**Hand-over note: robotic lawn mower for an online garden brand**

The customer sells garden machines only through its own web shop. It wants a battery mower for family lawns that already have a boundary wire. There are no dealers: the mower travels by parcel, arrives assembled, and every return costs them the margin. It has to survive the carrier's drop test in its carton. Owners must be able to change blades and battery with ordinary hand tools.

- **Volume and cost:** 10,000 a year, at a factory cost of about €280 without the dock.
- **Size:** at most 700 mm long, 460 wide and 310 high. At most 12 kg, carried in one hand.
- **Cutting:** at least 200 mm wide. The owner sets the height without tools, from 25 mm or lower to 50 mm or higher.
- **Driving:** at least 0.3 m/s, and slopes up to 30 %.
- **Running time:** 1.5 hours a charge, at an average of 60 W.
- **Obstacles:** it should notice furniture before it hits it, and stop when it touches something.
- **Weather:** it lives outdoors all season, goes home in rain, and its electrics are protected to IP55.
- **Safety:** EN 50636-2-107. The blades stand still within 2 s of a press on the stop button or of the mower being lifted.

The dock exists and stays. It charges an 18 V lithium pack with 21 V and 2.5 A. Its two sprung contacts are 90 mm apart and 120 mm above the ground, on an arm 150 mm wide that stands out 120 mm. An infrared beacon sits on the centre line, 185 mm up.

The maker is an ordinary garden-machinery firm with its own tool room, machining, sheet-metal, welding and assembly. Regional suppliers do its plastics, rubber, castings, forgings, pressings, springs, coatings and electronics.

---

**What the lawn asks for**

I size the drive at the 12 kg limit, which is 118 N. A 30 % slope is 16.7°. With rolling resistance on grass taken as a tenth of the load, the mower needs 118 × (0.287 + 0.096) = 45 N. Running time needs 60 W × 1.5 h = 90 Wh.

**Where everything goes**

1. **Two driven rear wheels, two free casters in front.** The wheels steer by their speed difference. Four driven wheels would climb better, but need two more gearmotors, which the cost aim rules out.

2. **The cutter sits ahead of the axle.** Each gearmotor is 100 mm long, which leaves 98 mm between them: too little for a cutter, but enough for the battery. The blade axis therefore lies 180 mm ahead of the axle. The caster swivels lie 162 mm further forward, where a turning tyre clears the 123 mm guard radius by about 3 mm.

3. **It reverses into the dock.** The contacts are 93 mm behind the axle, so 1° of heading error shifts them 1.6 mm. At the nose it would be almost 8 mm. Each contact plate is 50 mm wide.

**Getting up the slope**

4. **Wheels 200 mm across, on 36 mm planetary gearmotors.** 45 N shared by two wheels at 100 mm radius is 2.3 N m each, against 2.5 rated. If one wheel pushes alone in a turn, it needs 4.5 against a peak of 5. At 34 rpm the mower does 0.36 m/s. The wheel's middle overhangs the gearbox face by 26 mm. With the whole mower on one wheel and a side push of half its weight at the ground, the shaft sees (118 × 16.5 + 59 × 100) N mm / 68 mm³ = 115 MPa where its flat begins, a third of the yield of annealed 420 steel.

5. **A metal hub inside a plastic wheel.** A sintered stainless hub takes the shaft's flat and the nut's clamp. The PP-GF30 body is moulded round it, and a spiked TPE tread over that.

6. **Casters on one bent rod.** Three bends in 7.94 mm stainless rod make swivel pin, arm and axle, without a mould for a fork. With 118 N on one caster and half of that as drag at the ground, the swivel pin sees (118 × 20 + 59 × 93) / 49 = 160 MPa at its lower bearing, against a yield of about 205 for annealed 304. The collar's weld sits just below, so its notch and fatigue have to be worked out before release. The stem drops 5 mm when the nose is lifted, which a Hall sensor reads from the stem's magnet.

**Cutting without reaching a finger**

7. **Three small swinging blades instead of a rigid bar.** They fold back on a stone. Tips at 110 mm radius cut 220 mm, at 32 m/s and 2,800 rpm. A 57 mm brushless motor drives the disc directly.

8. **The motor is cooled through its flange.** At rated load it takes 18 V × 4.5 A = 81 W and gives 56 W, so 25 W is heat. A die-cast aluminium flange in the disc's air stream, estimated at 1.5 K/W, holds the rise to about 38 K. A plastic seat would insulate the motor.

9. **The guard rides with the blades.** Its bars hang 9 mm below them at every height, with gaps of 8.7 to 9 mm. A guard fixed to the chassis would either leave the blades exposed at the lowest setting or hang 11 mm above the ground at every setting. This one comes down to 11 mm only at the lowest.

10. **Cutting height by a hand knob.** A fourth motor would cost more and is used a few times a season. A Tr12 × 3 spindle moves the cutter 40 mm in 13.3 turns. Its lead angle of 5.2° is below the friction angle of about 8° (friction 0.14), so it holds itself. One 8 mm rod guides the cutter in two bushes; the other runs in a slot, which lets the nylon cup swell.

**Bumps, parcels and weather**

11. **A contact strip, and a shell that is still fixed.** A floating shell senses touches all round, but its suspension has to survive the parcel drop. This one stands on six screwed posts, a choice that doesn't hold, as the verdict on obstacles shows. The strip leads the shell's ledge by 8 mm at 80 mm height. Three ultrasonic pairs look ahead and 56° to each side.

12. **One sealed tub.** Chassis and lid close on a 5 mm cord in a 3.6 mm groove, a 28 % squeeze. A rubber bellows closes the moving cutter's opening. A gasketed tray seals the console's board.

13. **The stop button doesn't rely on software.** It opens two switches in the relay coils' supply. The relays drop out and short the motor windings, which brakes the disc. A stop on lifting does pass through the controller.

**How the pieces are made**

At 10,000 a year moulds pay: €30,000 of tooling over three years adds €1 to each mower. Walls mostly lean 1.5°, ribs 0.6°, and edges where mould halves shut on each other 3°.

- **ASA, which stands sunlight:** shell, flap, knob well, stop button, grip, console tray, sonar brackets, bumper carrier, hub discs. Thermoforming the shell would leave its inner bosses to be glued in.
- **PP-GF30, cheap and indifferent to water:** chassis, lid, battery cover, wheel bodies, combs, side and blade guards.
- **PA6-GF30, for heat and load:** motor mounts, motor cup, blade disc, caster hubs, bellows ring, knob.
- **Acetal:** stop bracket.
- **Pressed EPDM:** bellows, tyres, caster caps, sonar sleeves.
- **Metal:** turned blade hub, spindle, nut and collars; stamped, hardened and ground blades; stamped, nickel-plated bronze contacts; headed rain pins and blade screws; coiled springs.
- **Die-cut:** gaskets, battery pad, window and key foil.
- **Bought:** motors, ten-cell pack (18 V, 5 Ah), bearings, rods, bushes, seals, switches, sensors, strip, connectors, fasteners. The boards are made to order.

**Assembly and service**

1. Press bearings and rods into the chassis; fit contacts and side guards.
2. Fit the bellows, lower the cutter carriage, and screw guard and flange on from below.
3. Add gearmotors, bumper carrier and casters.
4. Mount the boards, plug the looms, close the lid. The blade motor's lead has a loop for the 40 mm travel.
5. Fit knob and flap. Plug in the finished shell and screw it on from below.
6. Add strip, combs, wheels, blades and battery.

Blades come off with a 3 mm hex key, the battery after four screws. A wheel needs its disc prised off and one nut undone.

**Check against the brief**

The model that follows still lacks the floating shell and its sensors, called for under obstacles and safety; it can't be released without them.

- Size: met, 624 × 416 × 280 mm over strip, hub discs and stop button.
- Mass: met by estimate, 10.5 kg of 12. The floating shell's added parts must stay within the difference.
- One-hand carrying: met, by a rear handle with an opening about 60 mm deep. The mower then hangs nose down.
- Cutting width: met, 220 mm. The blades stay 98 mm inside the mower's side, so a strip along walls remains uncut.
- Cutting height: met, 20 to 60 mm, without tools.
- Speed: met, 0.36 m/s.
- Slope: not shown for torque. 2.3 N m of 2.5 leaves under a tenth, on an assumed rolling resistance. That has to be measured on long, wet grass; if it is higher, the speed allows gearing of up to 84:1 instead of 71:1. Grip is to be tested; with two thirds of the weight on the drive wheels they need a friction of about 0.6.
- Running time: not shown. 90 Wh gives just 1.5 h at 60 W, with nothing over for ageing cells or the charging diode, whose drop keeps the pack below 21 V. Cells of 3 Ah would give 108 Wh and should replace these. Also to be tested, as all motors at rated load draw 124 W and would empty the pack in about 0.7 h.
- Dock: contacts and beacon height met; docking to be tested. The arm fits between wheels 290 mm apart, and the tail overhangs the contacts by 84 of the arm's 120 mm.
- Boundary wire: two coils in the nose; to be tested.
- Obstacles: not met for touches off the strip, the rest to be tested. A thin bar above the strip can meet the shell first, and along the wider sides and at the tail only motor current senses touch. The shell must float after all, on sprung posts with sensors for shove and lift, and with hard stops that carry the parcel drop and the mower's weight at the handle. Its gaps and added cost have to be worked out. Behind, whatever is lower than the shell's edge at 246 mm would still meet wheels or chassis first. So the controller lets the mower back only over ground it has just crossed, save into the dock with its blades off, where motor current has to sense a touch; to be tested.
- Rain: two pins on the console; to be tested.
- A season outdoors: not shown. Polypropylene, nylon, TPE and the console's window and key foil need UV-stabilised grades, to be specified and weathered.
- IP55: to be tested. The three sonar boards lie outside the sealed rooms and rely on varnish and sealed plugs.
- Safety standard: not met for a lifted tail, the rest to be tested. Stopping is estimated at 1.4 s. A blade disc 3 mm thick throughout would need 1.7 s, a thin margin, so this one thins to 1.8 mm at its rim. That takes the inertia of all that spins from about 700 to 560 kg mm², and the braking time falls with it. At 2,800 rpm each blade with its screw and insert pulls 45 N, about 2 MPa in the 12 × 2.1 mm of disc behind its boss; blows on stones are to be tested. The casters don't notice a lifted tail; handle sensor and tilt sensing must. But tilt sensing has to allow a 16.7° slope, so a hand that lifts the tail beside the handle can raise the drive wheels with the blades running: by (342 + 20) mm × 0.287 = 104 mm on the level with the casters swung forward, and by 362 mm × sin 33.4° = 199 mm if the nose pointed uphill. There the shell's lift sensors must stop the blades.
- Parcel drop: to be tested. The stop button stands 9 mm proud, so the packing bears on the shell and leaves the button free.
- Owner's repairs: met for blades and battery.
- Cost: not costed. Parts, moulds and assembly, floating shell included, have to be summed against €280 before release. The hand knob, two-wheel drive, bent casters and polypropylene serve it.

design.py (build123d, millimetres) builds the pieces and their assembly, and ends with product, the parts list, where each made piece names the folder of its shop programs. Its other words: bodies: what moves as one, the first standing still; joins: how the copies of a body hold; joints: a tree, each at 0 in the pose drawn; stops: copies that meet at the end of a range; couples: gears, screws, belts and cables; followers: pushed along until they touch; rolls: how it runs on the floor; springs: their two ends; cables: drawn only; order: each copy with the way it comes from, and how far; show: about six seconds of the product at work; along: threaded on before the wire is fixed; slings: cloth or cord fast to two bodies; yearly: how many are made in a year; spec: the ratings, loads, sizes and flows of such a product; lead: screwed in along its way; drives: what moves each axis; tools: tool points with their payload. Part 1 of 4:

FILE: design.py
"""Robotic lawn mower. The origin is on the floor under the drive axle; the nose points to -y, +x is the mower's left."""

import math
from functools import cache

from build123d import *


# Mouldings
HULL = 3.5  # shell, chassis, lid and wheels
WALL = 3
THIN_WALL = 2.5
DRAFT = 1.5
CORE_DRAFT = 0.6  # pins, bosses and ribs
SHUT_OFF = 3  # degrees of lean on an edge along which the mould's halves shut on each other
ROOT_R, SMALL_ROOT_R = 1, 0.5  # at the foot of bosses and ribs; corners between walls take half the wall
BOSS_D, PILOT_D, CLEAR_D = 8.4, 3.1, 4.4  # for thread-forming screws 3.9
SMALL_BOSS_D, SMALL_PILOT_D, SMALL_CLEAR_D = 6.2, 2.3, 3.3  # for thread-forming screws 2.9
O_RING_CORD, O_RING_DEPTH = 2, 1.5
BEARING_BORE, BEARING_D, BEARING_W, INNER_RING_D = 8, 22, 7, 12.5  # ball bearing 608-2RS
BEARING_SEAT_D, CRUSH_D, CRUSH_RIBS = 22.1, 21.8, 12  # the seat's crush ribs take up the mould's scatter

# Shell. Each rib runs up the left side, the first at the nose and the last at the tail, through the shell's lines:
# foot, belly, cheek, shoulder, valley, ridge, foot of the crown, crown, flat top. From the wheel arch back the cheek is the wing's edge.
RIBS = [
    [(0, -432, 100), (0, -427, 144), (0, -416, 182), (0, -405, 200), (0, -392, 203), (0, -369, 217), (0, -233, 253), (0, -203, 269), (0, -125, 271)],
    [(41, -430, 100), (39, -425, 144), (36, -413, 183), (33, -403, 199), (30, -389, 204), (25, -367, 218), (17, -232, 253), (13, -202, 269), (8, -124, 271)],
    [(81, -418, 100), (79, -414, 145), (72, -402, 184), (67, -391, 201), (62, -377, 208), (50, -356, 221), (34, -230, 253), (26, -199, 268), (15, -122, 271)],
    [(116, -397, 100), (112, -394, 145), (102, -384, 187), (96, -372, 203), (85, -354, 212), (71, -338, 226), (49, -226, 253), (36, -194, 267), (21, -118, 271)],
    [(139, -366, 100), (134, -364, 146), (123, -355, 190), (115, -346, 207), (102, -327, 216), (85, -311, 232), (61, -221, 252), (45, -185, 267), (26, -113, 271)],
    [(152, -325, 100), (146, -324, 149), (137, -318, 194), (128, -312, 211), (116, -294, 219), (94, -280, 237), (69, -206, 252), (51, -172, 267), (30, -106, 271)],
    [(161, -278, 100), (155, -278, 152), (148, -274, 199), (139, -270, 215), (131, -256, 221), (99, -244, 239), (74, -185, 254), (55, -157, 267), (32, -99, 271)],
    [(170, -227, 100), (164, -227, 154), (158, -225, 202), (149, -222, 219), (139, -211, 221), (101, -203, 242), (75, -162, 257), (56, -139, 269), (34, -91, 271)],
    [(180, -172, 100), (174, -172, 159), (167, -172, 207), (156, -170, 222), (141, -164, 224), (100, -160, 243), (75, -136, 259), (57, -119, 269), (35, -83, 271)],
    [(192, -123, 100), (183, -123, 174), (176, -124, 214), (164, -122, 224), (138, -119, 229), (99, -117, 244), (74, -108, 261), (56, -99, 269), (35, -75, 271)],
    [(193, -74, 100), (181, -78, 216), (179, -79, 227), (170, -77, 228), (127, -73, 235), (97, -79, 246), (74, -82, 262), (55, -79, 270), (34, -68, 271)],
    [(189, -16, 100), (183, -16, 230), (182, -17, 239), (173, -16, 241), (107, -26, 241), (91, -46, 246), (71, -58, 262), (53, -61, 271), (32, -61, 271)],
    [(188, 40, 100), (184, 44, 243), (183, 44, 252), (174, 42, 253), (95, 20, 245), (79, -22, 247), (66, -39, 262), (47, -46, 271), (29, -55, 271)],
    [(185, 68, 100), (181, 63, 246), (180, 63, 255), (171, 58, 256), (88, 50, 250), (63, -8, 248), (56, -27, 261), (40, -37, 271), (24, -50, 271)],
    [(139, 125, 100), (135, 121, 247), (134, 121, 256), (127, 115, 258), (75, 75, 252), (48, -1, 249), (43, -21, 261), (31, -32, 271), (19, -46, 271)],
    [(93, 177, 100), (91, 174, 254), (90, 173, 263), (86, 165, 263), (54, 89, 254), (33, 3, 249), (29, -18, 260), (21, -29, 271), (13, -43, 271)],
    [(50, 182, 100), (49, 178, 254), (49, 177, 263), (47, 168, 263), (28, 93, 254), (16, 5, 250), (15, -18, 260), (11, -28, 271), (7, -42, 271)],
    [(0, 182, 100), (0, 178, 254), (0, 177, 263), (0, 168, 263), (0, 94, 255), (0, 5, 250), (0, -19, 259), (0, -29, 271), (0, -42, 271)],
]
CREASES = {4: (0.25, 0.12), 5: (0.2, 0.07), 6: (0.05, 0.2)}  # valley, ridge and foot of the crown blend over this share of the way to the lines beside them
FOOT_Z, TOP_Z = RIBS[0][0][2], RIBS[0][-1][2]
LEDGE_W, LEDGE_Z = 7, 95
NOSE_RIM_Z, SKIRT_Z, SKIRT_FRONT, SKIRT_REAR = 91, 40, -284, -115
ARCH_Z, ARCH_LEAN = 211, 9  # the wheel arch's front edge leans 3 degrees, as the mould shuts along it
RIM_LINE = [  # the shell's lower edge from the side: y, z, radius
    (-520, NOSE_RIM_Z, 0), (SKIRT_FRONT, NOSE_RIM_Z, 1), (SKIRT_FRONT + 3, SKIRT_Z, 12), (SKIRT_REAR - ARCH_LEAN / 2, SKIRT_Z, 12),
    (SKIRT_REAR + ARCH_LEAN / 2, ARCH_Z, 40), (-15, 231, 200), (54, 240, 100), (260, 250, 0)]
CONSOLE_W, CONSOLE_FRONT, CONSOLE_Z = 196, -48, 259
TONGUE_W, TONGUE_REAR, TONGUE_Z = 82, 35, 265
HANDLE_HOLE = [(106, 92, 8), (102, 122, 14), (72, 153, 16)]
HANDLE_LIP_Z = 244
FOIL_W, FOIL_L, FOIL_T, FOIL_X, FOIL_Y = 48, 70, 0.5, 69, 51
SCREEN_W, SCREEN_L = 32, 42
KEYS = [(-FOIL_X + dx, y) for dx in (-11, 11) for y in (53, 72)]
KEY_FOIL_T, KEY_HOLE_D, KEY_H, KEY_PLAY = 0.15, 16, 9.5, 0.25  # a key closes at about 3 N
POWER_AT, POWER_D, POWER_HEAD_D = (-FOIL_X, 34), 12, 14
RAIN_AT, RAIN_PIN_D, RAIN_PIN_L, RAIN_HEAD_D, RAIN_HEAD_H = [(-7, 5), (7, 5)], 3, 12, 6, 1.5
POSTS = [(s * x, y, z) for s in (1, -1) for x, y, z in ((135, -238, 200), (147, -140, 206), (140.5, 44, 230))]  # the shell stands on the lid here; a driver passes inside the wheels
FUNNEL_H = 4  # the lid's towers lead the shell's bosses in
LEAD_X, LEAD_FORKS = 78, [(-200, 236), (-130, 240)]  # forks hold the ultrasonic leads: y, z
GRIP_Z, GRIP_SCREWS = 239, [(s * x, y) for s in (1, -1) for x, y in ((25, 164), (68, 164), (101, 141), (140, 90))]
HANDLE_SENSOR_Y = 163.5
GRIP_DRAIN_D, GRIP_DRAINS = 6, [(s * x, y) for s in (1, -1) for x, y in ((46, 162), (152, 70))]  # rain doesn't stand round the handle sensor
GRIP_OUTLINE = [(142, 62, 5), (171, 62, 5), (86, 171, 16)]
GRIP_INSIDE = [(142, 62, 5), *HANDLE_HOLE[1:]]

# Top flap and the height knob's well
FLAP_W, FLAP_FRONT, FLAP_REAR, FLAP_GAP, FINGER_GAP = 86, -279, -232, 0.5, 9
HINGE_Y, HINGE_Z, HINGE_D, HINGE_L = -240, 246, 3.6, 5
FLAP_OPEN, FLAP_STOP = 105, (24, -238, 238)  # it stays open past centre, its tail against two ribs
FLAP_FEET, FLAP_FOOT_Z = [(-35, -272), (35, -272)], 235
WELL_Z, WELL_SCREWS, WELL_DRAINS = 221, [(-54, -255), (54, -255)], [(-38, -286), (38, -286)]
KNOB_D, KNOB_Z, KNOB_H = 32, 225, 13

# Stop button
STOP_Y, STOP_W, STOP_L, STOP_R, STOP_TOP, STOP_TRAVEL = -71, 52, 38, 16, 280, 3
STOP_FLOOR_Z, STOP_SCREW_X, STOP_SPRING_X = 247, 39, 17
GUIDE_Z, GUIDE_D, GUIDE_PIN_D, GUIDE_PLAY, GUIDE_DRAFT = (226, 265), 10.2, 7.2, 0.27, 0.5  # the pins are guided over 36, so a press at the button's end doesn't cock it
TILT_POSTS, TILT_PLAY = [(s * x, y) for s in (1, -1) for x, y in ((15, 18.5), (15, -18.5), (26.5, 0))], 0.8  # they catch a press at the button's edge
SPRING_D, SPRING_WIRE, SPRING_FITTED, SPRING_FREE = 12, 0.8, 30.5, 42
SWITCH_L, SWITCH_H, SWITCH_T, SWITCH_PITCH, SWITCH_PLUNGER_X, SWITCH_FREE = 19.8, 10.2, 6.4, 9.5, -2.5, 11.7  # sealed long-stroke switch
SWITCH_FOOT, SWITCH_TAIL, SWITCH_WEB = 2.9, 6, 3  # its underside and its lead's outlet, below its holes
SWITCH_PRESS, SWITCH_STROKE = 2.4, 3.3  # it opens at 0.9, half way through the button's travel
SWITCH_Z = STOP_FLOOR_Z + SWITCH_FOOT
ANVIL_Z = SWITCH_Z + SWITCH_FREE - SWITCH_PRESS

# Ultrasonic pairs: x, y, z of the middle, and degrees from straight ahead
SONARS = [(0, -417.5, 167, 0), (120.5, -358, 170, 56), (-120.5, -358, 170, -56)]
SONAR_PITCH, SONAR_HOLE_D, SONAR_LEAN = 32, 23.5, 16
CAN_D, CAN_H, CAN_PINS, CAN_DEPTH, SLEEVE_D = 14, 9, 5, 5, 18
SONAR_PLATE, SONAR_BOARD_DEPTH, SONAR_EAR = 17, 22.5, (35, 13, -27)
SONAR_BOARD, SONAR_BOARD_HOLES = (54, 26), [(0, -8.5), (0, 8.5)]

# Bumper and combs; "out" is measured from the shell's foot
BUMPER_END = SKIRT_FRONT - 2
STRIP_Z, STRIP_H, STRIP_BACK, STRIP_OUT = 80.5, 18, 3, 15
LIP_Z, LIP_OUT = 68, 9
CARRIER_SCREWS = [(s * x, y) for s in (1, -1) for x, y in ((35, -364), (94, -300))]
COMB_HALF, TOOTH_PITCH, TEETH, TOOTH_Z = 86, 20, 9, 30
COMB_SCREWS = [(-70, -408), (-10, -420), (70, -408)]
COMB_RIB_T, COMB_RIB_SEAT, COMB_RIB_TAIL = 2.4, 10, 42  # the rib's thickness, and how far its seat and its root reach behind the screw
COMB_CUP_D, COMB_CUP_H, SIDE_CUP_H = 9, 7, 3.5  # cups round the screws' heads
FIN_Y, SIDE_COMB_FRONT, SIDE_COMB_SCREWS = (-318, -291), -340, [(140, -331), (149, -304)]

# Side guards
SIDE_GUARD, SIDE_GUARD_Z, GUSSETS, GUSSET_X = (84, -278, -121), 46, (-272, -220, -165, -127), 122  # inner edge, front and rear
SIDE_GUARD_SCREWS = [(97, -270), (104, -205), (110, -136)]

# Chassis and lid
TUB = [(100, -378, 30), (124, -130, 100), (124, 95, 18)]  # the wall's outside at TUB_Z
TUB_Z, KEEL_Z, BELLY_Z, STEP_Y = 200, 45, 92, -50
SEAL_Z, SEAL_SLOPE = 204, 10  # the lid's joint: its height over the axle, and degrees of fall to the nose
FLANGE_W, FLANGE_T, RIM_DRAFT, LID_EAR = 10, 6.5, 12, 4.6
CORD_D, CORD_OUT, GROOVE_W, GROOVE_DEPTH = 5, 3.5, 5.4, 3.6
LID_SCREWS = [(s * x, y) for s in (1, -1) for x, y in ((45, -389), (121, -285), (130, -190), (136, -95), (137, 72), (60, 108))]
HOOD_W, HOOD_FRONT, HOOD_REAR, HOOD_Z = 124, -278, -105, 202.5
SOCKET_AT, SOCKET_D = (38, -128), 16
BAY_W, BAY_L, BAY_Y, BAY_TOP = 76, 108, 22, 90
BAY_SCREWS = [(s * 48, BAY_Y + t * 46) for s in (1, -1) for t in (1, -1)]
PACK_PLUG_AT, PACK_PLUG = (-12, 68), (15.6, 8.2, 16)  # XT60I
CELL_D, CELL_L, PACK = 18.4, 65, (70, 102, 39)  # 18650, five in series and two in parallel
GASKET_T, GASKET_W, GASKET_OUT, GASKET_GROOVE = 2, 4, 0.5, 1.3
COVER_RIB_H, COVER_RIB_T, COVER_RIB_BESIDE = 6, 2.6, (3, 6.5)  # ribs run past and beside the screws, and keep the gasket squeezed against the pad's push
PAD, PAD_T = [(30, -30, 5), (30, 30, 5), (-30, 30, 5), (-30, -30, 5)], 10
DRAIN_AT, GROMMET_D = (-80, 72), 14  # a lead's plug passes a grommet's hole
STRIP_SOCKET_AT, STRIP_SOCKET_D, STRIP_SOCKET_FACE, STRIP_SOCKET_TAIL, STRIP_PLUG_OUTLET = (0, -361), 10, 3, 12, (18, 11.5)  # M8 connector to IEC 61076-2-104
WALL_RIBS, WALL_RIB_FOOT = (-104, -32, 32, 58), 16  # they lead the wheels' loads into floor and flange
CLIPS = [(s * x, y) for s in (1, -1) for x, y in ((98, -150), (86, -262))]
CONTACT_X, CONTACT_Z, CONTACT_W, CONTACT_H, CONTACT_T, CONTACT_R, CONTACT_PITCH, CONTACT_HOLE_D = 45, 120, 50, 16, 1.2, 4, 34, 4
EYE_AT, VENT_AT, PORT_D = (0, 185), (-85, 185), 12  # x and z of dock receiver and breather

# Boards: width, length, height of the underside, y of the middle, and screw holes about the middle
BOARD_T = 1.6
MAIN_BOARD, MAIN_Z, MAIN_Y, MAIN_HOLES = (170, 136), 135, -18, [(s * 79, t * 62) for s in (1, -1) for t in (1, -1)]
NOSE_BOARD, NOSE_Z, NOSE_Y, NOSE_HOLES = (124, 30), 114, -338, [(-40, 9), (40, 9)]
PANEL_BOARD, PANEL_Z, PANEL_Y, PANEL_HOLES = (182, 74), CONSOLE_Z - FOIL_T - KEY_PLAY - KEY_H - BOARD_T, 49, [(-68, -31), (68, -31), (-68, 32), (68, 32), (0, 20)]
MAIN_POST = (12, 44)  # backs the board beside the fuse
TRAY_L, TRAY_Z, TRAY_T, TRAY_SEAT_Z, TRAY_SQUEEZE = 86, 230, 2, PANEL_Z - 5, 0.7
PANEL_CUT_OUT = ((POWER_AT[0], POWER_AT[1] - PANEL_Y), POWER_D + 3)
MAIN_PLUGS = {"battery": (0, 58), "charge": (-20, 58), "left": (52, 58), "right": (-52, 58), "blade": (-31, -58), "eye": (19, 60), "shell": (34, -61), "nose": (60, -61)}
POWER_PLUGS = {"battery": 5, "charge": 2, "left": 8, "right": 8, "blade": 9}
NOSE_PLUGS = {"main": (20, 9), "strip": (-15, 9)}
PANEL_PLUGS = {"main": (26, -30), "middle": (-26, -30), "left": (48, -30), "right": (-50, -30), "handle": (40, -2), "rain": (0, -30), "power": (-42, -14), "stop 1": (12, -14), "stop 2": (-12, -14)}
PANEL_SONARS, PANEL_STOPS = ("middle", "left", "right"), ("stop 1", "stop 2")
THICK_LEADS, THIN_LEADS = ("main", *PANEL_SONARS), ("handle", *PANEL_STOPS)  # they leave the console through grommets
VH_PITCH, VH_H, XH_PITCH, XH_H, PH_PITCH, PH_H, JWPF = 3.96, 16.5, 2.5, 9.8, 2, 8, (11, 8.4, 22)  # JST VH, XH, PH and JWPF, mated

# Drive wheels; lengths along the axle are measured from the wheel's inner face
WHEEL_R, WHEEL_X, WHEEL_W = 100, 145, 60
TREAD_R, RIM_R, WEB_AT, HUB_AT = 85, 81, 35.5, 14
SPIKES, SPIKE_ROWS, SPIKE_BASE, SPIKE_TIP = 24, 5, (21, 11.6), (2.5, 5.5)
DISC_R, DIMPLE_D, PETALS = 82.5, 26, 6
PETAL_SLOT = [(17, 2.5), (59, 2.5), (54, 9.5), (30, 12.5)]
HOOK_R, HOOK_W, HOOK_T, BARB = 62, 10, 2, 0.8
GEAR_D, GEAR_L, DRIVE_L, GEAR_X, GEAR_PCD, GEAR_PILOT_D = 36, 45, 100, 149, 28, 19
AXLE_D, AXLE_SEAT_D, AXLE_FLAT, AXLE_END = 12, 10, 8, 197
WHEEL_HUB_FLATS, WHEEL_BOSS_D, AXLE_PLAY = 17, 25, 0.06
PAD_X, MOUNT_HOLE_D, MOUNT_SEAL_D, MOUNT_SQUARE, MOUNT_T = 134, 44, 46, 48, 4

# Casters
CASTER_X, CASTER_Y, CASTER_R, CASTER_W, TRAIL = 78, -342, 32, 34, 20
STEM_D, STEM_BEND_R, STEM_ARM, STEM_ARM_Z, STEM_TOP, DROP = 7.94, 12, 30, 73, 125, 5  # 5/16 inch rod runs free in a 608
CASTER_RIM_R, TYRE_STRETCH, CASTER_SPAN, SWIVEL_Z = 27, 1, 24, (93, 113)
COLLAR_D, COLLAR_BORE, COLLAR_H, COLLAR_CHAMFER, COLLAR_FLANGE_D, COLLAR_FLANGE_T, STEM_THREAD = 10.6, 8, 6.5, 0.3, 13.5, 1, 9
DROP_SPRING_D, DROP_SPRING_WIRE, DROP_SPRING_FITTED, DROP_SPRING_FREE = 12.4, 0.7, COLLAR_H - COLLAR_FLANGE_T, 13.5
DROP_WASHER_T = 2  # it keeps the dropped magnet from clinging to the bearing
LIFT_MAGNET_Z = STEM_TOP + DROP_WASHER_T
CAP_BORE, CAP_T, CAP_Z = 26.3, 1.5, (110, 135.5)

# Cutter; heights of what rides up and down with the blades are measured from their underside, the others from the floor
CUT_Y, CUT_Z, CUT_TRAVEL = -180, 40, 20
BLADE_L, BLADE_W, BLADE_T, BLADE_REACH, BLADE_HOLE_D, BLADE_BEVEL = 35, 18, 0.6, 25, 5.8, 20
PIVOT_R, BLADES, SHOULDER_D, SHOULDER_H, PIVOT_HEAD_D, PIVOT_HEAD_H, PIVOT_THREAD, PIVOT_SOCKET = 85, 3, 5.5, 1.2, 10, 2.6, 8, (3, 2)
BLADE_DISC_R, BLADE_DISC_RIM_T, BLADE_DISC_Z, PIVOT_Z = 95, 1.8, 1.8, 1  # the insert's head lies between the screw's shoulder and the disc
INSERT_HOLE_D, INSERT_HEAD_D, INSERT_L, INSERT_MOUTH = 5.6, 8, 7, 1.5
HUB_D, HUB_NECK_D, HUB_PCD, HUB_PLAY, HUB_Z = 42, 16, 30, 0.04, (9, 13, 20, 26)
GUARD_R, GUARD_Z, CUP_Z, MOTOR_Z = 117, 27, 30, 34
GUARD_RIM_R, GUARD_RIM_Z, BARS, BAR_T, BAR_Z, CHEEK_Y = 123, 4, 10, 3, -9, 70  # bars to each side of the middle; the gaps are 8.7
MOTOR_D, MOTOR_L, MOTOR_PCD, MOTOR_PILOT_D, MOTOR_SHOULDER_D, MOTOR_SHAFT_D, MOTOR_FLAT = 57, 58, 38, 22, 12, 8, 7
DISH_R, DISH_GATE_X, DISH_T, DISH_BOSS_D, DISH_LUG_D, DISH_PLAY, DISH_ROOT_R, CAST_DRAFT = 75, 74.4, 2.5, 31, 8.6, 0.15, 0.6, 3
MOTOR_SEAL_D = 50  # O-ring 50 x 2, round the motor flange's boss
CUP_R, ARM_Z, SLEEVE_Z = 35.5, 106, (92, 128)
BRACES = [((-46, -58), (-28, -17)), ((-38, -61), (-10, -31))]  # two walls from the sleeve to the cup's rim; they take a knock on the guard
CUP_RIM_R, RIB_FALL = 36.5, (40, 60)  # the ribs to nut and slot fall from the rim between these radii
RODS, ROD_D, ROD_Z, ROD_L, BUSH_D, BUSH_SEAT_D, BUSH_L = [(-42, -60), (42, -60)], 7.98, 98, 100, 12, 11.88, 12  # rods 8 f7; the seat still grips the bushes when the cup is damp and warm
BUSH_BORE, ROD_SLOT = 8.015, (10.2, 8.2)  # the first rod guides; the second runs in a slot, which lets the cup swell
ROD_SEAT_D, ROD_BOSS_Z = 7.9, (111, 189)  # the sleeve stays 1 clear of the bosses of chassis and lid
MAGNET_AT, MAGNET_D, MAGNET_H, MAGNET_Z = (14, 80), 10, 5, 95  # it passes the main board's height sensor
SPINDLE_Y, SPINDLE_D, SPINDLE_LEAD, SPINDLE_Z, SPINDLE_FLAT, SPINDLE_THREAD = -76, 12, 3, (104, 111, 191.5, 234), 6.5, 8
SPINDLE_FLOAT = 0.5  # between the spindle's upper shoulder and the lid's bearing
STOP_PIN_D, STOP_PIN_L, STOP_PIN_HOLE_D = 4, 18, 3.98
THREAD_DEPTH, THREAD_TIP, THREAD_ANGLE, THREAD_Z = 1.75, 1.1, 30, 108  # Tr12 x 3 to ISO 2904, with 0.3 of backlash
NUT_SEAT_D, NUT_D, NUT_L, NUT_FLANGE_D, NUT_FLANGE_T, NUT_CHAMFER, NUT_MOUTH_D = 18, 18.1, 16, 22, 3, 0.6, 12.8
CUT_WELL_R, CUT_WELL_Z, RING_SCREW_R, RING_SCREWS, RING_T = 50, 116, 60, 8, 4
BELLOWS_R, BELLOWS_FOLDS, BELLOWS_LIP, BELLOWS_SQUEEZE, BELLOWS_BORE_R = (38.5, 47), 4, 1.5, 0.3, 29

SEAL = Plane((0, 0, SEAL_Z), x_dir=(1, 0, 0)).rotated((SEAL_SLOPE, 0, 0))
SIDES = (1, -1)
UP = (Align.CENTER, Align.CENTER, Align.MIN)
DOWN = (Align.CENTER, Align.CENTER, Align.MAX)


def tan(degrees):
    return math.tan(math.radians(degrees))


def polar(radius, count, start=0):
    return [(radius * math.cos(a), radius * math.sin(a)) for a in (math.radians(start + 360 * k / count) for k in range(count))]


def both(half):
    """Corners (x, y, radius) of an outline that is symmetric about x = 0, from its left half."""
    return half + [(-x, y, r) for x, y, r in reversed(half)]


def rect(wide, long, radius, x=0, y=0):
    return [(x + sx * wide / 2, y + sy * long / 2, radius) for sx, sy in ((1, -1), (1, 1), (-1, 1), (-1, -1))]


def grown(corners, out):
    """An anticlockwise outline moved outward; its round corners keep their centres."""
    points, result = [Vector(x, y) for x, y, _ in corners], []
    for k, (x, y, radius) in enumerate(corners):
        into, away = (points[k] - points[k - 1]).normalized(), (points[(k + 1) % len(points)] - points[k]).normalized()
        shift = (into + away).cross(Vector(0, 0, 1)) * (out / (1 + into.dot(away)))
        result.append((x + shift.X, y + shift.Y, radius and max(radius + out * math.copysign(1, into.cross(away).Z), 0.3)))
    return result


def loop(corners, z=0):
    """The wire through corners (x, y, radius) at height z."""
    points, turns, edges = [Vector(x, y, z) for x, y, _ in corners], [], []
    for k, (point, (_, _, radius)) in enumerate(zip(points, corners)):
        back, on = (points[k - 1] - point).normalized(), (points[(k + 1) % len(points)] - point).normalized()
        half = math.radians(back.get_angle(on)) / 2
        reach = radius / math.tan(half)
        turns.append((point + back * reach, point + (back + on).normalized() * (radius / math.sin(half) - radius), point + on * reach))
    for turn, following, corner in zip(turns, turns[1:] + turns[:1], corners):
        edges += [Edge.make_three_point_arc(*turn)] if corner[2] else []
        edges.append(Edge.make_line(turn[2], following[0]))
    return Wire(edges)


def prism(corners, z0, z1, out=0, draft=DRAFT):
    """A drafted extrusion: true to the outline at z0, narrowing toward z1 (widening, if draft is negative)."""
    return Solid.make_loft([loop(grown(corners, out), z0), loop(grown(corners, out - abs(z1 - z0) * tan(draft)), z1)], ruled=True)


def peg(d, z0, z1, at=(0, 0), draft=CORE_DRAFT):
    """A drafted round: d across at z0, narrowing toward z1 (widening, if draft is negative)."""
    base, high = Plane((*at, z0), x_dir=(1, 0, 0), z_dir=(0, 0, z1 - z0)), abs(z1 - z0)
    return Solid.make_cone(d / 2, d / 2 - high * tan(draft), high, base) if draft else Solid.make_cylinder(d / 2, high, base)


def rod(d, z0, z1, at=(0, 0)):
    return peg(d, z0, z1, at, draft=0)


def brick(x0, x1, y0, y1, z0, z1):
    return Solid.make_box(abs(x1 - x0), abs(y1 - y0), abs(z1 - z0), Plane((min(x0, x1), min(y0, y1), min(z0, z1))))


def rounded(solid, end, radius):
    """A solid with the edges round its lower (0) or upper (-1) end rounded."""
    return solid.fillet(radius, solid.edges().group_by(Axis.Z)[end])


def turned(profile):
    """A solid of revolution about z through corners (r, z) or (r, z, radius)."""
    return Solid.revolve(Plane.XZ * Face(loop([(*p, 0)[:3] for p in profile])), 360, Axis.Z)


def across(profile, x0=-400, x1=400):
    """A side profile through corners (y, z, radius), drawn along x."""
    return Solid.extrude(Plane.YZ.offset(x0) * Face(loop(profile)), (x1 - x0, 0, 0))


def rib(start, end, z0, z1, thick=1.8):
    """A drafted rib between two places, rooted at z0."""
    way = Vector(end) - Vector(start)
    return Plane((Vector(start) + Vector(end)) / 2, x_dir=way, z_dir=(0, 0, 1)) * prism(rect(way.length, thick, 0), z0, z1, draft=CORE_DRAFT)


def flatted(d, thick, z0, z1, draft=0):
    """A round with one flat, toward +x."""
    return peg(d, z0, z1, draft=draft) - prism(rect(d, 2 * d, 0, thick), z0, z1, draft=-draft)


def tapped_hole(d, pitch, deep):
    """A blind thread under z = 0, drilled 3 deeper."""
    core = (d - pitch) / 2
    return turned([(0, 0), (d / 2, 0), (d / 2, -deep), (core, -deep), (core, -deep - 3), (0, -deep - 3 - core / tan(59))])


def o_ring_groove(bore):
    """Over z = 0; it squeezes the cord by a quarter."""
    inside = bore / 2 - 0.4
    return turned([(inside, 0), (inside + 3.2, 0), (inside + 3.1, O_RING_DEPTH, 0.3), (inside + 0.05, O_RING_DEPTH, 0.3)])


def bearing_seat(floor, mouth):
    """A drafted seat for a 608 with its crush ribs, which end in a lead-in."""
    way, centre = math.copysign(1, mouth - floor), CRUSH_D / 2 + 0.7
    ribs = [peg(1.4, floor, mouth - way, at, 0) + peg(1.4, mouth - way, mouth - 0.4 * way, at, 40) for at in polar(centre, CRUSH_RIBS)]
    return peg(BEARING_SEAT_D, floor, mouth, draft=-CORE_DRAFT) - ribs


def pilot(at, face, end, small=False):
    """A drafted hole for a thread-forming screw."""
    return peg((SMALL_PILOT_D if small else PILOT_D) + 0.1, face, end, at)


def boss(at, face, root, deep, small=False):
    """A screw boss with its pilot hole, from its free face to its root."""
    return peg(SMALL_BOSS_D if small else BOSS_D, face, root, at, -CORE_DRAFT) - pilot(at, face, face + math.copysign(deep, root - face), small)


def halved(row, closed=False):
    """A row of spline poles at half the spacing, for the same curve."""
    finer = []
    for k, point in enumerate(row):
        before, after = row[k - 1], row[(k + 1) % len(row)]
        finer += [(before + point * 6 + after) / 8 if closed or 0 < k < len(row) - 1 else point, (point + after) / 2]
    return finer if closed else finer[:-1]


def ring(poles):
    return Wire([Edge.make_bspline(poles, range(len(poles) + 1), 3, periodic=True)])


@cache
def shell_lines():
    """Closed lines round the shell from its foot to its top, each starting at the tail."""
    ribs = []
    for marks in [[Vector(-x, y, z) for x, y, z in r] for r in RIBS[:0:-1]] + [[Vector(p) for p in r] for r in RIBS[:-1]]:
        row = []
        for k, mark in enumerate(marks):
            row += [mark + (marks[k - 1] - mark) * CREASES[k][0], mark, mark + (marks[k + 1] - mark) * CREASES[k][1]] if k in CREASES else [mark]
        ribs.append(halved(halved(row)))
    return [halved(list(line), closed=True) for line in zip(*ribs)]


def foot(out, z):
    """The shell's plan at its foot, moved outward and laid at height z."""
    line = shell_lines()[0]
    return ring([Vector(p.X, p.Y, z) + (line[(k + 1) % len(line)] - line[k - 1]).cross(Vector(0, 0, 1)).normalized() * out for k, p in enumerate(line)])


@cache
def skin(inset):
    """The shell as one solid with ledge and skirt, its surface moved inward by inset."""
    lines, seam = shell_lines(), FOOT_Z - inset / 3
    rings = [foot(-inset, seam)]
    for below, line, above in zip(lines, lines[1:], lines[2:]):
        rings.append(ring([p - (line[(k + 1) % len(line)] - line[k - 1]).cross(above[k] - below[k]).normalized() * inset for k, p in enumerate(line)]))
    rings.append(ring([p - Vector(0, 0, inset) for p in lines[-1]]))
    dome = Solid.make_loft(rings)
    skirt = Solid.make_loft([foot(LEDGE_W + (LEDGE_Z - 20) * tan(DRAFT) - inset, 20), foot(LEDGE_W - inset, LEDGE_Z - inset / 2), rings[0]], ruled=True)
    return Solid(Shell([f for f in dome.faces() + skirt.faces() if f.geom_type != GeomType.PLANE or abs(f.center().Z - seam) > 0.1])).fix()


def ledge_rounded(inset, z):
    """The skin with the ledge's hollow corner, at height z, rounded."""
    return skin(inset).fillet(HULL / 2, skin(inset).edges().filter_by_position(Axis.Z, z - 0.01, z + 0.01))


def roof(x, y):
    """The height of the shell's outside."""
    return max(point.Z for point, _ in skin(0).find_intersection_points(Axis((x, y, 0), (0, 0, 1))))


def nose_slab(*levels, end=BUMPER_END):
    """The nose's plan, filled, through levels (out, z)."""
    return Solid.make_loft([foot(out, z) for out, z in levels], ruled=True) & brick(-300, 300, -500, end, 0, 200)


def on_foot(plane):
    """A frame on the floor where the shell's foot crosses a plane at the nose's left; its x points outward."""
    line = foot(0, 0).edge()
    point = min((Vector(v) for v in line.intersect(plane)), key=lambda p: p.Y - p.X)
    return Plane(point, x_dir=line.tangent_at(line.param_at_point(point)).cross(Vector(0, 0, 1)), z_dir=(0, 0, 1))


def sonar_frame(x, y, z, angle):
    """z looks outward, y up."""
    return Pos(x, y, z) * Rot(0, 0, angle) * Rot(90, 0, 0)


def sonar_ears():
    return [(sonar_frame(*sonar) * Pos(s * SONAR_EAR[0], *SONAR_EAR[1:])).position for sonar in SONARS for s in SIDES]


def seal_z(y):
    return SEAL_Z + y * tan(SEAL_SLOPE)


def layer(low, high):
    """All that lies between two heights over the lid's joint."""
    return SEAL * brick(-400, 400, -600, 400, low, high)


def tub(out):
    """The chassis' drafted wall, filled."""
    return prism(both(TUB), 260, 20, out + (260 - TUB_Z) * tan(DRAFT))


def rim_corners(out):
    """The chassis' outline in the plane of the lid's joint."""
    corners = [grown(both(TUB), out + (seal_z(y) - TUB_Z) * tan(DRAFT))[k] for k, (_, y, _) in enumerate(both(TUB))]
    return [(x, y / math.cos(math.radians(SEAL_SLOPE)), r) for x, y, r in corners]


def axle_frame(side, x=0):
    """z looks outward along the axle."""
    return Pos(side * x, 0, WHEEL_R) * Rot(0, side * 90, 0)


def rear_frame(x, z):
    """On the outside of the chassis' rear wall; z looks outward, y down."""
    return Pos(x, TUB[-1][1] + (z - TUB_Z) * tan(DRAFT), z) * Rot(-90 - DRAFT, 0, 0)


def at_cutter(places):
    return [(x, y + CUT_Y) for x, y in places]


# Shell and what it carries


def under_shell():
    """All that lies below the shell's edge: bumper notch, skirts, wheel arches."""
    return across(RIM_LINE + [(RIM_LINE[-1][0], -40, 0), (RIM_LINE[0][0], -40, 0)])


def console(inset):
    """The flat console behind the crown, and the rain sensor's tongue."""
    deck = both([(CONSOLE_W / 2, CONSOLE_FRONT, 44), (CONSOLE_W / 2, HANDLE_HOLE[0][1] + 5, 4)])
    tongue = both([(TONGUE_W / 2, CONSOLE_FRONT + 8, 4), (TONGUE_W / 2, TONGUE_REAR, 24)])
    return [prism(deck, CONSOLE_Z - inset, 225, -inset, -3), prism(tongue, TONGUE_Z - inset, 240, -inset, -8)]


def foil_outline(side):
    return rect(FOIL_W, FOIL_L, 4, side * FOIL_X, FOIL_Y)


def panel_screws():
    return [(x, y + PANEL_Y) for x, y in PANEL_HOLES]


def tray_outline():
    """The panel board's outline, drawn forward round the rain pins."""
    return rect(PANEL_BOARD[0], TRAY_L, 3, 0, PANEL_Y + (PANEL_BOARD[1] - TRAY_L) / 2)


def flap_opening():
    """The flap's seam, and the finger gap that bows out before it."""
    side, front = FLAP_W / 2 + FLAP_GAP, FLAP_FRONT - FLAP_GAP
    return [(side, front, 2), (side, FLAP_REAR + 2, 2), (-side, FLAP_REAR + 2, 2), (-side, front, 2), (0, front - 2 * FINGER_GAP, 100)]


def sonar_heads():
    return [sonar_frame(*sonar) * Pos(s * SONAR_PITCH / 2, 0) for sonar in SONARS for s in SIDES]


def shell_openings():
    """Windows and recesses that open upward."""
    top, low = TOP_Z + 20, CONSOLE_Z - HULL - 1
    return [
        prism(both(HANDLE_HOLE), HANDLE_LIP_Z - 2, top, draft=-3),
        prism(flap_opening(), 228, top, -0.3, -1),
        prism(rect(STOP_W, STOP_L, STOP_R, 0, STOP_Y), TOP_Z - 8, top, 0.4, -1),
        *[prism(foil_outline(s), CONSOLE_Z - FOIL_T, top, 0.2, -3) for s in SIDES],
        prism(rect(SCREEN_W, SCREEN_L, 1, FOIL_X, FOIL_Y), low, CONSOLE_Z, draft=-3),
        *[peg(KEY_HOLE_D, CONSOLE_Z - FOIL_T, low, key, 3) for key in KEYS],
        rod(POWER_D + 0.2, low, CONSOLE_Z, POWER_AT),
        *[rod(RAIN_PIN_D - 0.04, TONGUE_Z - 8, top, at) for at in RAIN_AT]]


@cache
def shell_outside():
    with BuildPart() as outside:
        add(ledge_rounded(0, FOOT_Z))
        add(console(0))
        fillet(outside.edges(Select.NEW), ROOT_R)
        add(shell_openings(), mode=Mode.SUBTRACT)
    return outside.part


@cache
def shell_room():
    """All that lies under the shell, less the bosses and lips that hang into it."""
    top = TOP_Z + 5
    hanging = lambda x, y, z, small=True: boss((x, y), z, top, min(roof(x, y) - HULL - z, 18), small)
    pin, reach = HINGE_D / 2 + 0.2, FLAP_W / 2 + HINGE_L + 0.5
    flared = [(HINGE_Y - pin - 2.8, HINGE_Z - pin, 0), (HINGE_Y + pin + 2.8, HINGE_Z - pin, 0), (HINGE_Y + pin, HINGE_Z + pin, 0), (HINGE_Y - pin, HINGE_Z + pin, 0)]
    with BuildPart() as room:
        add([ledge_rounded(HULL, LEDGE_Z - HULL / 2), *[rounded(step, -1, SMALL_ROOT_R) for step in console(HULL)]])
        add(prism(both(HANDLE_HOLE), HANDLE_LIP_Z, top, THIN_WALL, -3), mode=Mode.SUBTRACT)
        fillet(room.edges(Select.NEW), SMALL_ROOT_R)  # as round as the console's gasket allows
        add(under_shell())
        add([
            *[hanging(x, y, z, small=False) for x, y, z in POSTS],
            *[hanging(*ear) for ear in sonar_ears()],
            *[hanging(s * STOP_SCREW_X, STOP_Y, STOP_FLOOR_Z) for s in SIDES],
            *[hanging(x, y, GRIP_Z) for x, y in GRIP_SCREWS],
            *[boss(at, PANEL_Z + BOARD_T, top, 8.5, small=True) for at in panel_screws()],
            rib((-TONGUE_W / 2, tray_outline()[0][1] - 1.2), (TONGUE_W / 2, tray_outline()[0][1] - 1.2), TONGUE_Z - 1, CONSOLE_Z - HULL, 2.6),  # carries the console's gasket across the tongue
            *[peg(7, TONGUE_Z - 7, top, at, -DRAFT) for at in RAIN_AT],
            *[prism(rect(1.8, 6, 0, x, y), z - 4, top, draft=-CORE_DRAFT) for y, z in LEAD_FORKS for x in (LEAD_X - 3, LEAD_X + 3, 3 - LEAD_X, -3 - LEAD_X, -9 - LEAD_X)]], mode=Mode.SUBTRACT)
        add(across(flared, -reach, reach))  # keeps the flap's pins in their cradles
    return room.part


def make_shell():
    with BuildPart() as shell:
        add(shell_outside())
        add(shell_room(), mode=Mode.SUBTRACT)
        add([head * rod(SONAR_HOLE_D, -14, 10) for head in sonar_heads()], mode=Mode.SUBTRACT)
    return shell.part


def flap_outline():
    return rect(FLAP_W, FLAP_REAR - FLAP_FRONT, 1.6, 0, (FLAP_FRONT + FLAP_REAR) / 2)


def make_top_flap():
    cheek = FLAP_W / 2 - THIN_WALL / 2 - 0.3
    with BuildPart() as flap:
        add(skin(THIN_WALL) & brick(-60, 60, -300, -210, 200, 280))
        add([  # cheeks for the pins, and the feet that it rests on
            *[prism(rect(THIN_WALL, 9, 0, s * cheek, HINGE_Y), 256, HINGE_Z - HINGE_D / 2 - 1.2, draft=CORE_DRAFT) for s in SIDES],
            *[peg(3, FLAP_FOOT_Z, 256, at, -DRAFT) for at in FLAP_FEET]], mode=Mode.SUBTRACT)
        room = flap.part
        add(skin(0) & prism(flap_outline(), 225, 275, draft=0), mode=Mode.REPLACE)
        add(room, mode=Mode.SUBTRACT)
        add([Plane.YZ * rod(HINGE_D, s * cheek, s * (FLAP_W / 2 + HINGE_L), (HINGE_Y, HINGE_Z)) for s in SIDES])
    return flap.part


def make_knob_well():
    """The tray under the flap."""
    floor, front, rear, spindle = WELL_Z + THIN_WALL, FLAP_FRONT - FINGER_GAP - 5, FLAP_REAR + 6, (0, CUT_Y + SPINDLE_Y)
    outline = rect(FLAP_W + 8, rear - front, 6, 0, (front + rear) / 2)
    with BuildPart() as well:
        add(prism(outline, floor, 250, draft=CORE_DRAFT))
        add(rounded(prism(outline, floor, 252, -THIN_WALL, -CORE_DRAFT), 0, THIN_WALL / 2), mode=Mode.SUBTRACT)
        add(across([(front - 5, 227, 0), (HINGE_Y - 8, 242.5, 0), (rear + 5, 242.5, 0), (rear + 5, 260, 0), (front - 5, 260, 0)]), mode=Mode.SUBTRACT)
        add(rounded(prism(outline, floor, WELL_Z), 0, 2))
        add([prism(rect(16, 11, 4, x - math.copysign(3, x), y), floor, WELL_Z) for x, y in WELL_SCREWS])
        add([prism(rect(3.6, 7.3, 0.8, s * (FLAP_W / 2 + 1.9), HINGE_Y), floor, HINGE_Z - 0.6, draft=CORE_DRAFT) for s in SIDES])
        add(Plane.YZ * rod(HINGE_D + 0.4, -FLAP_W, FLAP_W, (HINGE_Y, HINGE_Z)), mode=Mode.SUBTRACT)
        add([peg(4.4, floor, FLAP_FOOT_Z, at) for at in FLAP_FEET])
        add([prism(rect(2.6, 12, 0, s * FLAP_STOP[0], FLAP_STOP[1] - 6), FLAP_STOP[2], floor, draft=-CORE_DRAFT) for s in SIDES])
        with Locations(*[(x, y, floor) for x, y in WELL_SCREWS]):
            Hole(SMALL_CLEAR_D / 2, THIN_WALL)
        add(peg(19, floor - 1, KNOB_Z + 4, spindle))
        fillet(well.edges(Select.NEW), ROOT_R)
        add([peg(15, floor, KNOB_Z + 4, spindle, -CORE_DRAFT), rod(15, WELL_Z, floor, spindle)], mode=Mode.SUBTRACT)
        with Locations(*[(x, y, floor) for x, y in WELL_DRAINS]):
            Hole(3, THIN_WALL)
    return well.part


def make_height_knob():
    seat = SPINDLE_Z[3] - KNOB_Z
    with BuildPart() as knob:
        add(peg(KNOB_D, 0, KNOB_H, draft=2))
        fillet(knob.edges().group_by(Axis.Z)[-1], 1)
        add([peg(5, -1, KNOB_H + 1, at, -2) for at in polar(KNOB_D / 2 + 1.6, 12, 15)], mode=Mode.SUBTRACT)  # finger flutes
        add(rounded(peg(KNOB_D - 7, 0, KNOB_H - THIN_WALL, draft=2), -1, THIN_WALL / 2), mode=Mode.SUBTRACT)
        add(peg(12.4, 0, KNOB_H - 1, draft=-1))
        fillet(knob.edges(Select.NEW), THIN_WALL / 2)
        add(flatted(BEARING_BORE + 0.1, SPINDLE_FLAT + 0.1, seat, 0, -CORE_DRAFT), mode=Mode.SUBTRACT)
        with Locations((0, 0, KNOB_H)):
            CounterBoreHole(1.7, 3.2, 2)
    return knob.part


def guide_pin(at):
    """Cruciform."""
    root, tip = STOP_TOP - THIN_WALL, GUIDE_Z[0] + STOP_TRAVEL
    blades = [prism(rect(*size, 0, *at), root, tip, draft=GUIDE_DRAFT) for size in ((2 * GUIDE_PIN_D, 2.4), (2.4, 2 * GUIDE_PIN_D))]
    return (blades[0] + blades[1]) & peg(GUIDE_PIN_D, root, tip, at, GUIDE_DRAFT)


def stop_guides():
    return [(s * STOP_SPRING_X, 0) for s in SIDES]


def make_stop_button():
    outline, under, inside, land = rect(STOP_W, STOP_L, STOP_R), TOP_Z - HULL, STOP_TOP - THIN_WALL, ANVIL_Z + STOP_TRAVEL
    with BuildPart() as cross:  # works both switches and lands on the anvil
        add(rib((SWITCH_PLUNGER_X, 1.2 - STOP_L / 2), (SWITCH_PLUNGER_X, STOP_L / 2 - 1.2), inside + 0.5, land, 2.2))
        add(rib((-10, 0), (10, 0), inside + 0.5, land, 2.2))
        fillet([edge for edge in cross.edges(Select.NEW) if edge.length > 10], ROOT_R)
    with BuildPart() as button:
        add(prism(outline, under, STOP_TOP, draft=1))
        fillet(button.edges().group_by(Axis.Z)[-1], 1.5)
        add(prism(outline, under - 2, under, 3))  # bears under the shell
        add(rounded(prism(outline, under - 2, inside, -2, 1), -1, ROOT_R), mode=Mode.SUBTRACT)
        add(cross.part)
        fillet([edge for edge in button.edges(Select.NEW) if edge.center().Z > land + 1], SMALL_ROOT_R)
        add([guide_pin(at) for at in stop_guides()])
    return button.part


def make_stop_bracket():
    """Seats the springs and guides the button. The two switches stand on its floor, screwed to the web, which stops the button between their plungers."""
    low, (foot, mouth) = STOP_FLOOR_Z - THIN_WALL, GUIDE_Z
    bore = GUIDE_PIN_D + GUIDE_PLAY - 2 * (STOP_TOP - THIN_WALL - mouth) * tan(GUIDE_DRAFT)
    with BuildPart() as bracket:
        add(prism(rect(2 * STOP_SCREW_X + 12, 46, 8), STOP_FLOOR_Z, low))
        add([peg(GUIDE_D, STOP_FLOOR_Z, foot, at) for at in stop_guides()])
        add([rib((-STOP_SCREW_X + 2, s * 20), (STOP_SCREW_X - 2, s * 20), low, low - 10, 2.4) for s in SIDES])
        fillet([edge for edge in bracket.edges().filter_by_position(Axis.Z, low - 0.01, low + 0.01) if abs(edge.center().X) < STOP_SCREW_X and abs(edge.center().Y) < 22], ROOT_R)
        add([peg(GUIDE_D, STOP_FLOOR_Z, mouth, at) for at in stop_guides()])  # the springs seat at their feet
        add([peg(3.6, STOP_FLOOR_Z, TOP_Z - HULL - 2 - STOP_TRAVEL - TILT_PLAY, at) for at in TILT_POSTS])
        add(brick(-8, 8, -SWITCH_WEB / 2, SWITCH_WEB / 2, STOP_FLOOR_Z, SWITCH_Z + 3.5))
        add(rib((-8, 0), (8, 0), SWITCH_Z + 3.5, ANVIL_Z, SWITCH_WEB))
        add([peg(bore, mouth, foot, at, GUIDE_DRAFT) + peg(bore + 1, mouth, mouth - 0.6, at, 45) for at in stop_guides()], mode=Mode.SUBTRACT)
        add([brick(-5, 5, s * 2, s * 8.4, low, STOP_FLOOR_Z) for s in SIDES], mode=Mode.SUBTRACT)  # the switches' leads and plugs pass
        add([Plane.XZ * rod(2.3, -2, 2, (s * SWITCH_PITCH / 2, SWITCH_Z)) for s in SIDES], mode=Mode.SUBTRACT)
        with Locations(*[(s * STOP_SCREW_X, 0, STOP_FLOOR_Z) for s in SIDES]):
            Hole(SMALL_CLEAR_D / 2, THIN_WALL)
    return bracket.part


def make_stop_spring():
    with BuildPart() as spring:
        Cylinder(SPRING_D / 2, SPRING_FITTED, align=UP)
        Hole(SPRING_D / 2 - SPRING_WIRE)
    return spring.part


def grip_outline():
    return GRIP_OUTLINE + [(-x, y, r) for x, y, r in GRIP_OUTLINE[::-1]] + [(-x, y, r) for x, y, r in GRIP_INSIDE[1:]] + GRIP_INSIDE[:0:-1]


def make_handle_grip():
    """The tray that closes the handle from below; its inner wall bears under the shell's lip."""
    with BuildPart() as grip:
        add(prism(grip_outline(), HANDLE_LIP_Z, GRIP_Z - HULL, draft=2))
        fillet(grip.edges().group_by(Axis.Z)[0], 2)
        add(prism(grip_outline(), HANDLE_LIP_Z, GRIP_Z, -THIN_WALL, 2), mode=Mode.SUBTRACT)
        with Locations(*[(x, y, GRIP_Z) for x, y in GRIP_SCREWS]):
            Hole(SMALL_CLEAR_D / 2, HULL)
        add([peg(GRIP_DRAIN_D, GRIP_Z, GRIP_Z - HULL, at, DRAFT) for at in GRIP_DRAINS], mode=Mode.SUBTRACT)
    return grip.part


def tray_rim_z():
    return CONSOLE_Z - HULL - GASKET_T + TRAY_SQUEEZE


def tray_ports(names):
    return [(x, y + PANEL_Y) for x, y in map(PANEL_PLUGS.get, names)]


def make_console_tray():
    """With its gasket and grommets it seals the panel board, the plugs and the power switch under the shell."""
    floor, top = TRAY_Z + TRAY_T, tray_rim_z()
    with BuildPart() as tray:
        add(rounded(prism(tray_outline(), TRAY_Z, top, TRAY_T + 0.2, -CORE_DRAFT), 0, 1.5 * TRAY_T))
        add(rounded(prism(tray_outline(), floor, top, 0.2, -CORE_DRAFT), 0, TRAY_T / 2), mode=Mode.SUBTRACT)
        add([peg(11, TRAY_SEAT_Z + TRAY_T, floor, at, -1) + peg(SMALL_BOSS_D + 0.4, TRAY_SEAT_Z + TRAY_T, PANEL_Z, at) for at in panel_screws()])
        add([peg(7, TRAY_SEAT_Z, TRAY_Z, at, -1) + rod(SMALL_CLEAR_D, TRAY_SEAT_Z, PANEL_Z, at) for at in panel_screws()], mode=Mode.SUBTRACT)
        add([rod(GROMMET_D, TRAY_Z, floor, at) for at in tray_ports(THICK_LEADS + THIN_LEADS)], mode=Mode.SUBTRACT)
    return tray.part


def console_gasket_edges():
    return grown(tray_outline(), TRAY_T + 0.4), grown(tray_outline(), -0.3)


def make_console_gasket():
    """Self-adhesive, under the shell."""
    outside, inside = console_gasket_edges()
    with BuildPart() as gasket:
        extrude(Face(loop(outside), [loop(inside)]), GASKET_T, dir=(0, 0, 1))
    return gasket.part

def make_display_window():
    with BuildPart() as window:
        extrude(Face(loop(foil_outline(0))), FOIL_T)
    return window.part


def make_key_foil():
    with BuildPart() as foil:
        extrude(Face(loop(foil_outline(0))), KEY_FOIL_T)
        with Locations((0, POWER_AT[1], KEY_FOIL_T)):
            Hole((POWER_HEAD_D + 1) / 2)
    return foil.part


def make_rain_pin():
    """Its knurled shank is pressed into the shell."""
    with BuildPart() as pin:
        Cylinder(RAIN_HEAD_D / 2, RAIN_HEAD_H, align=UP)
        fillet(pin.edges().group_by(Axis.Z)[-1], 0.5)
        Cylinder(RAIN_PIN_D / 2, RAIN_PIN_L, align=DOWN)
        chamfer(pin.edges().group_by(Axis.Z)[0], 0.3)
    return pin.part


def make_sonar_bracket():
    """Two tubes that fill the shell's holes; z looks outward from the shell's surface."""
    front, back, (ear_x, ear_y, ear_z) = -SONAR_PLATE, -SONAR_PLATE - THIN_WALL, SONAR_EAR
    heads = [(s * SONAR_PITCH / 2, 0) for s in SIDES]
    with BuildPart() as bracket:
        add([peg(SONAR_HOLE_D - 0.3, front, 5, at) for at in heads])
        split(bisect_by=Plane((0, 0, -2)).rotated((-SONAR_LEAN, 0, 0)), keep=Keep.BOTTOM)
        add(brick(-ear_x - 5, ear_x + 5, -ear_y, ear_y, back, front))
        add([prism(rect(10, THIN_WALL, 0, s * ear_x, ear_y - THIN_WALL / 2), back, ear_z - 4, draft=0.5) for s in SIDES])
        add([peg(5.6, back, -SONAR_BOARD_DEPTH, at) for at in SONAR_BOARD_HOLES] + [peg(5.6, front, front + 5, at) for at in SONAR_BOARD_HOLES])
        add([peg(SLEEVE_D - 0.2, front, -CAN_DEPTH, at, -CORE_DRAFT) for at in heads], mode=Mode.SUBTRACT)
        add([peg(SLEEVE_D, -CAN_DEPTH - 0.5, 5, at, -10) for at in heads], mode=Mode.SUBTRACT)
        add([rod(10, back, front, at) for at in heads] + [pilot(at, -SONAR_BOARD_DEPTH, front + 5, small=True) for at in SONAR_BOARD_HOLES], mode=Mode.SUBTRACT)
        add([Plane.XZ * rod(SMALL_CLEAR_D, -ear_y, THIN_WALL - ear_y, (s * ear_x, ear_z)) for s in SIDES], mode=Mode.SUBTRACT)
    return bracket.part


def make_sonar_sleeve():
    """Keeps the shell's noise from the transducer."""
    high = SONAR_PLATE - CAN_DEPTH
    with BuildPart() as sleeve:
        Cylinder(SLEEVE_D / 2, high, align=UP)
        chamfer(sleeve.edges(), 0.6)
        with Locations((0, 0, high)):
            CounterBoreHole(5, CAN_D / 2 - 0.2, CAN_H)
    return sleeve.part


# Bumper and combs


def comb_screws():
    return COMB_SCREWS + [(s * x, y) for s in SIDES for x, y in SIDE_COMB_SCREWS]


def strip_notch():
    """The collision strip's lead and plug pass here."""
    return prism(rect(14, 16, 0, STRIP_SOCKET_AT[0], -434), STRIP_Z - 3, BELLY_Z, draft=-3)


def carrier_limits():
    """The carrier's open ends lean, behind the collision strip, as the mould shuts along them."""
    return prism(rect(600, 400, 0, 0, BUMPER_END - 200), LIP_Z, BELLY_Z, draft=SHUT_OFF)


def comb_rib(at):
    """Ties a boss of the front comb to the wall, and backs the comb's plate when a tooth meets a kerb."""
    root, tail = BELLY_Z - WALL + 1, COMB_RIB_TAIL
    side = across([(-tail, LIP_Z, 0), (COMB_RIB_SEAT, LIP_Z, 0), (tail, root, 0), (-tail, root, 0)])
    return Pos(*at) * (rib((0, -tail), (0, tail), root, LIP_Z, COMB_RIB_T) & side)


def make_bumper_carrier():
    """Backs the collision strip and hangs under the chassis' nose."""
    shelf, lip = BELLY_Z - WALL, LIP_Z + WALL
    with BuildPart() as carrier:
        add(rounded(nose_slab((0, LIP_Z - 1), (-0.4, shelf), end=BUMPER_END + 5), -1, WALL / 2))
        add([comb_rib(at) for at in COMB_SCREWS] + [peg(SMALL_BOSS_D, LIP_Z, shelf + 1, at, -CORE_DRAFT) for at in comb_screws()], mode=Mode.SUBTRACT)
        fillet(carrier.edges(Select.NEW).filter_by(lambda edge: edge.center().Z > LIP_Z + 1), SMALL_ROOT_R)
        room = carrier.part
        add(nose_slab((LIP_OUT, LIP_Z), (LIP_OUT - 0.2, lip), (STRIP_BACK, lip + 0.3), (STRIP_BACK - 0.3, BELLY_Z)), mode=Mode.REPLACE)
        add(carrier_limits(), mode=Mode.INTERSECT)
        add(room, mode=Mode.SUBTRACT)
        add([pilot(at, LIP_Z, LIP_Z + 18, small=True) for at in comb_screws()], mode=Mode.SUBTRACT)
        add([prism(window, shelf - 1, BELLY_Z + 1, draft=-DRAFT) for window in (rect(168, 120, 10, 0, -294), rect(22, 24, 4, *STRIP_SOCKET_AT))], mode=Mode.SUBTRACT)
        add(strip_notch(), mode=Mode.SUBTRACT)
        with Locations(*[(s * CASTER_X, CASTER_Y, BELLY_Z) for s in SIDES]):
            Hole(18, WALL)
        with Locations(*[(x, y, BELLY_Z) for x, y in CARRIER_SCREWS]):
            Hole(CLEAR_D / 2, WALL)
    return carrier.part


def make_collision_strip():
    """A rubber safety edge, sold by the length, that closes a contact where it is pressed."""
    half = STRIP_H / 2
    bulge = [(STRIP_OUT - half + half * math.cos(a), STRIP_Z + half * math.sin(a)) for a in (math.radians(20 * k - 80) for k in range(9))]
    with BuildPart() as strip:
        add(Solid.make_loft([foot(out, z) for out, z in bulge]) & brick(-300, 300, -500, BUMPER_END, 0, 200))
        add(nose_slab((STRIP_BACK, LIP_Z + WALL), (STRIP_BACK - 0.3, BELLY_Z), end=BUMPER_END + 5), mode=Mode.SUBTRACT)
    return strip.part


def comb_plate(limits):
    return (nose_slab((4, LIP_Z), (3.8, LIP_Z - WALL)) - nose_slab((-20, LIP_Z + 1), (-20, LIP_Z - WALL - 1), end=0)) & limits


def comb_tooth(frame, long, thick):
    """A blade that hangs from the comb's plate, rounded at its leading foot; the frame's x points outward."""
    blank = prism(rect(long, thick, 0, 2 - long / 2), LIP_Z - 1, TOOTH_Z, draft=CORE_DRAFT)
    side = [(2 - long - 1, LIP_Z, 0), (2 - long - 1, TOOTH_Z - 1, 0), (0, TOOTH_Z + 1, 11), (1.5, LIP_Z, 0)]
    return frame * (blank & Solid.extrude(Plane.XZ.offset(-5) * Face(loop(side)), (0, -10, 0)))


def comb_cup(at, high):
    under = LIP_Z - WALL
    return peg(COMB_CUP_D, under, under - high, at, DRAFT) - peg(COMB_CUP_D - 3, under, under - high, at, -1)


def make_front_comb():
    with BuildPart() as comb:
        add(comb_plate(brick(-COMB_HALF, COMB_HALF, -500, 0, 0, 100)))
        for k in range(TEETH):
            x = (k - TEETH // 2) * TOOTH_PITCH
            add(comb_tooth(Pos(x, on_foot(Plane.YZ.offset(x)).origin.Y) * Rot(0, 0, -90), 19, 3.6))
        add([comb_cup(at, COMB_CUP_H) for at in COMB_SCREWS])
        with Locations(*[(x, y, LIP_Z) for x, y in COMB_SCREWS]):
            Hole(SMALL_CLEAR_D / 2, WALL)
    return comb.part


def make_left_comb():
    with BuildPart() as comb:
        add(comb_plate(brick(0, 300, SIDE_COMB_FRONT, 0, 0, 100)))
        add([comb_tooth(Pos(on_foot(Plane.XZ.offset(-y)).origin), 20, 3.6) for y in FIN_Y])
        add([comb_cup(at, SIDE_CUP_H) for at in SIDE_COMB_SCREWS])
        with Locations(*[(x, y, LIP_Z) for x, y in SIDE_COMB_SCREWS]):
            Hole(SMALL_CLEAR_D / 2, WALL)
    return comb.part


def make_right_comb():
    with BuildPart() as comb:
        add(make_left_comb())
        mirror(about=Plane.YZ, mode=Mode.REPLACE)
    return comb.part


def side_guard_screws():
    return [(s * x, y) for s in SIDES for x, y in SIDE_GUARD_SCREWS]


def side_guard_limits():
    """The left guard's open sides lean, as the mould shuts along them."""
    inner, front, rear = SIDE_GUARD
    return prism([(inner, front, 6), (220, front, 0), (220, rear, 0), (inner, rear, 6)], SIDE_GUARD_Z, BELLY_Z, draft=SHUT_OFF)
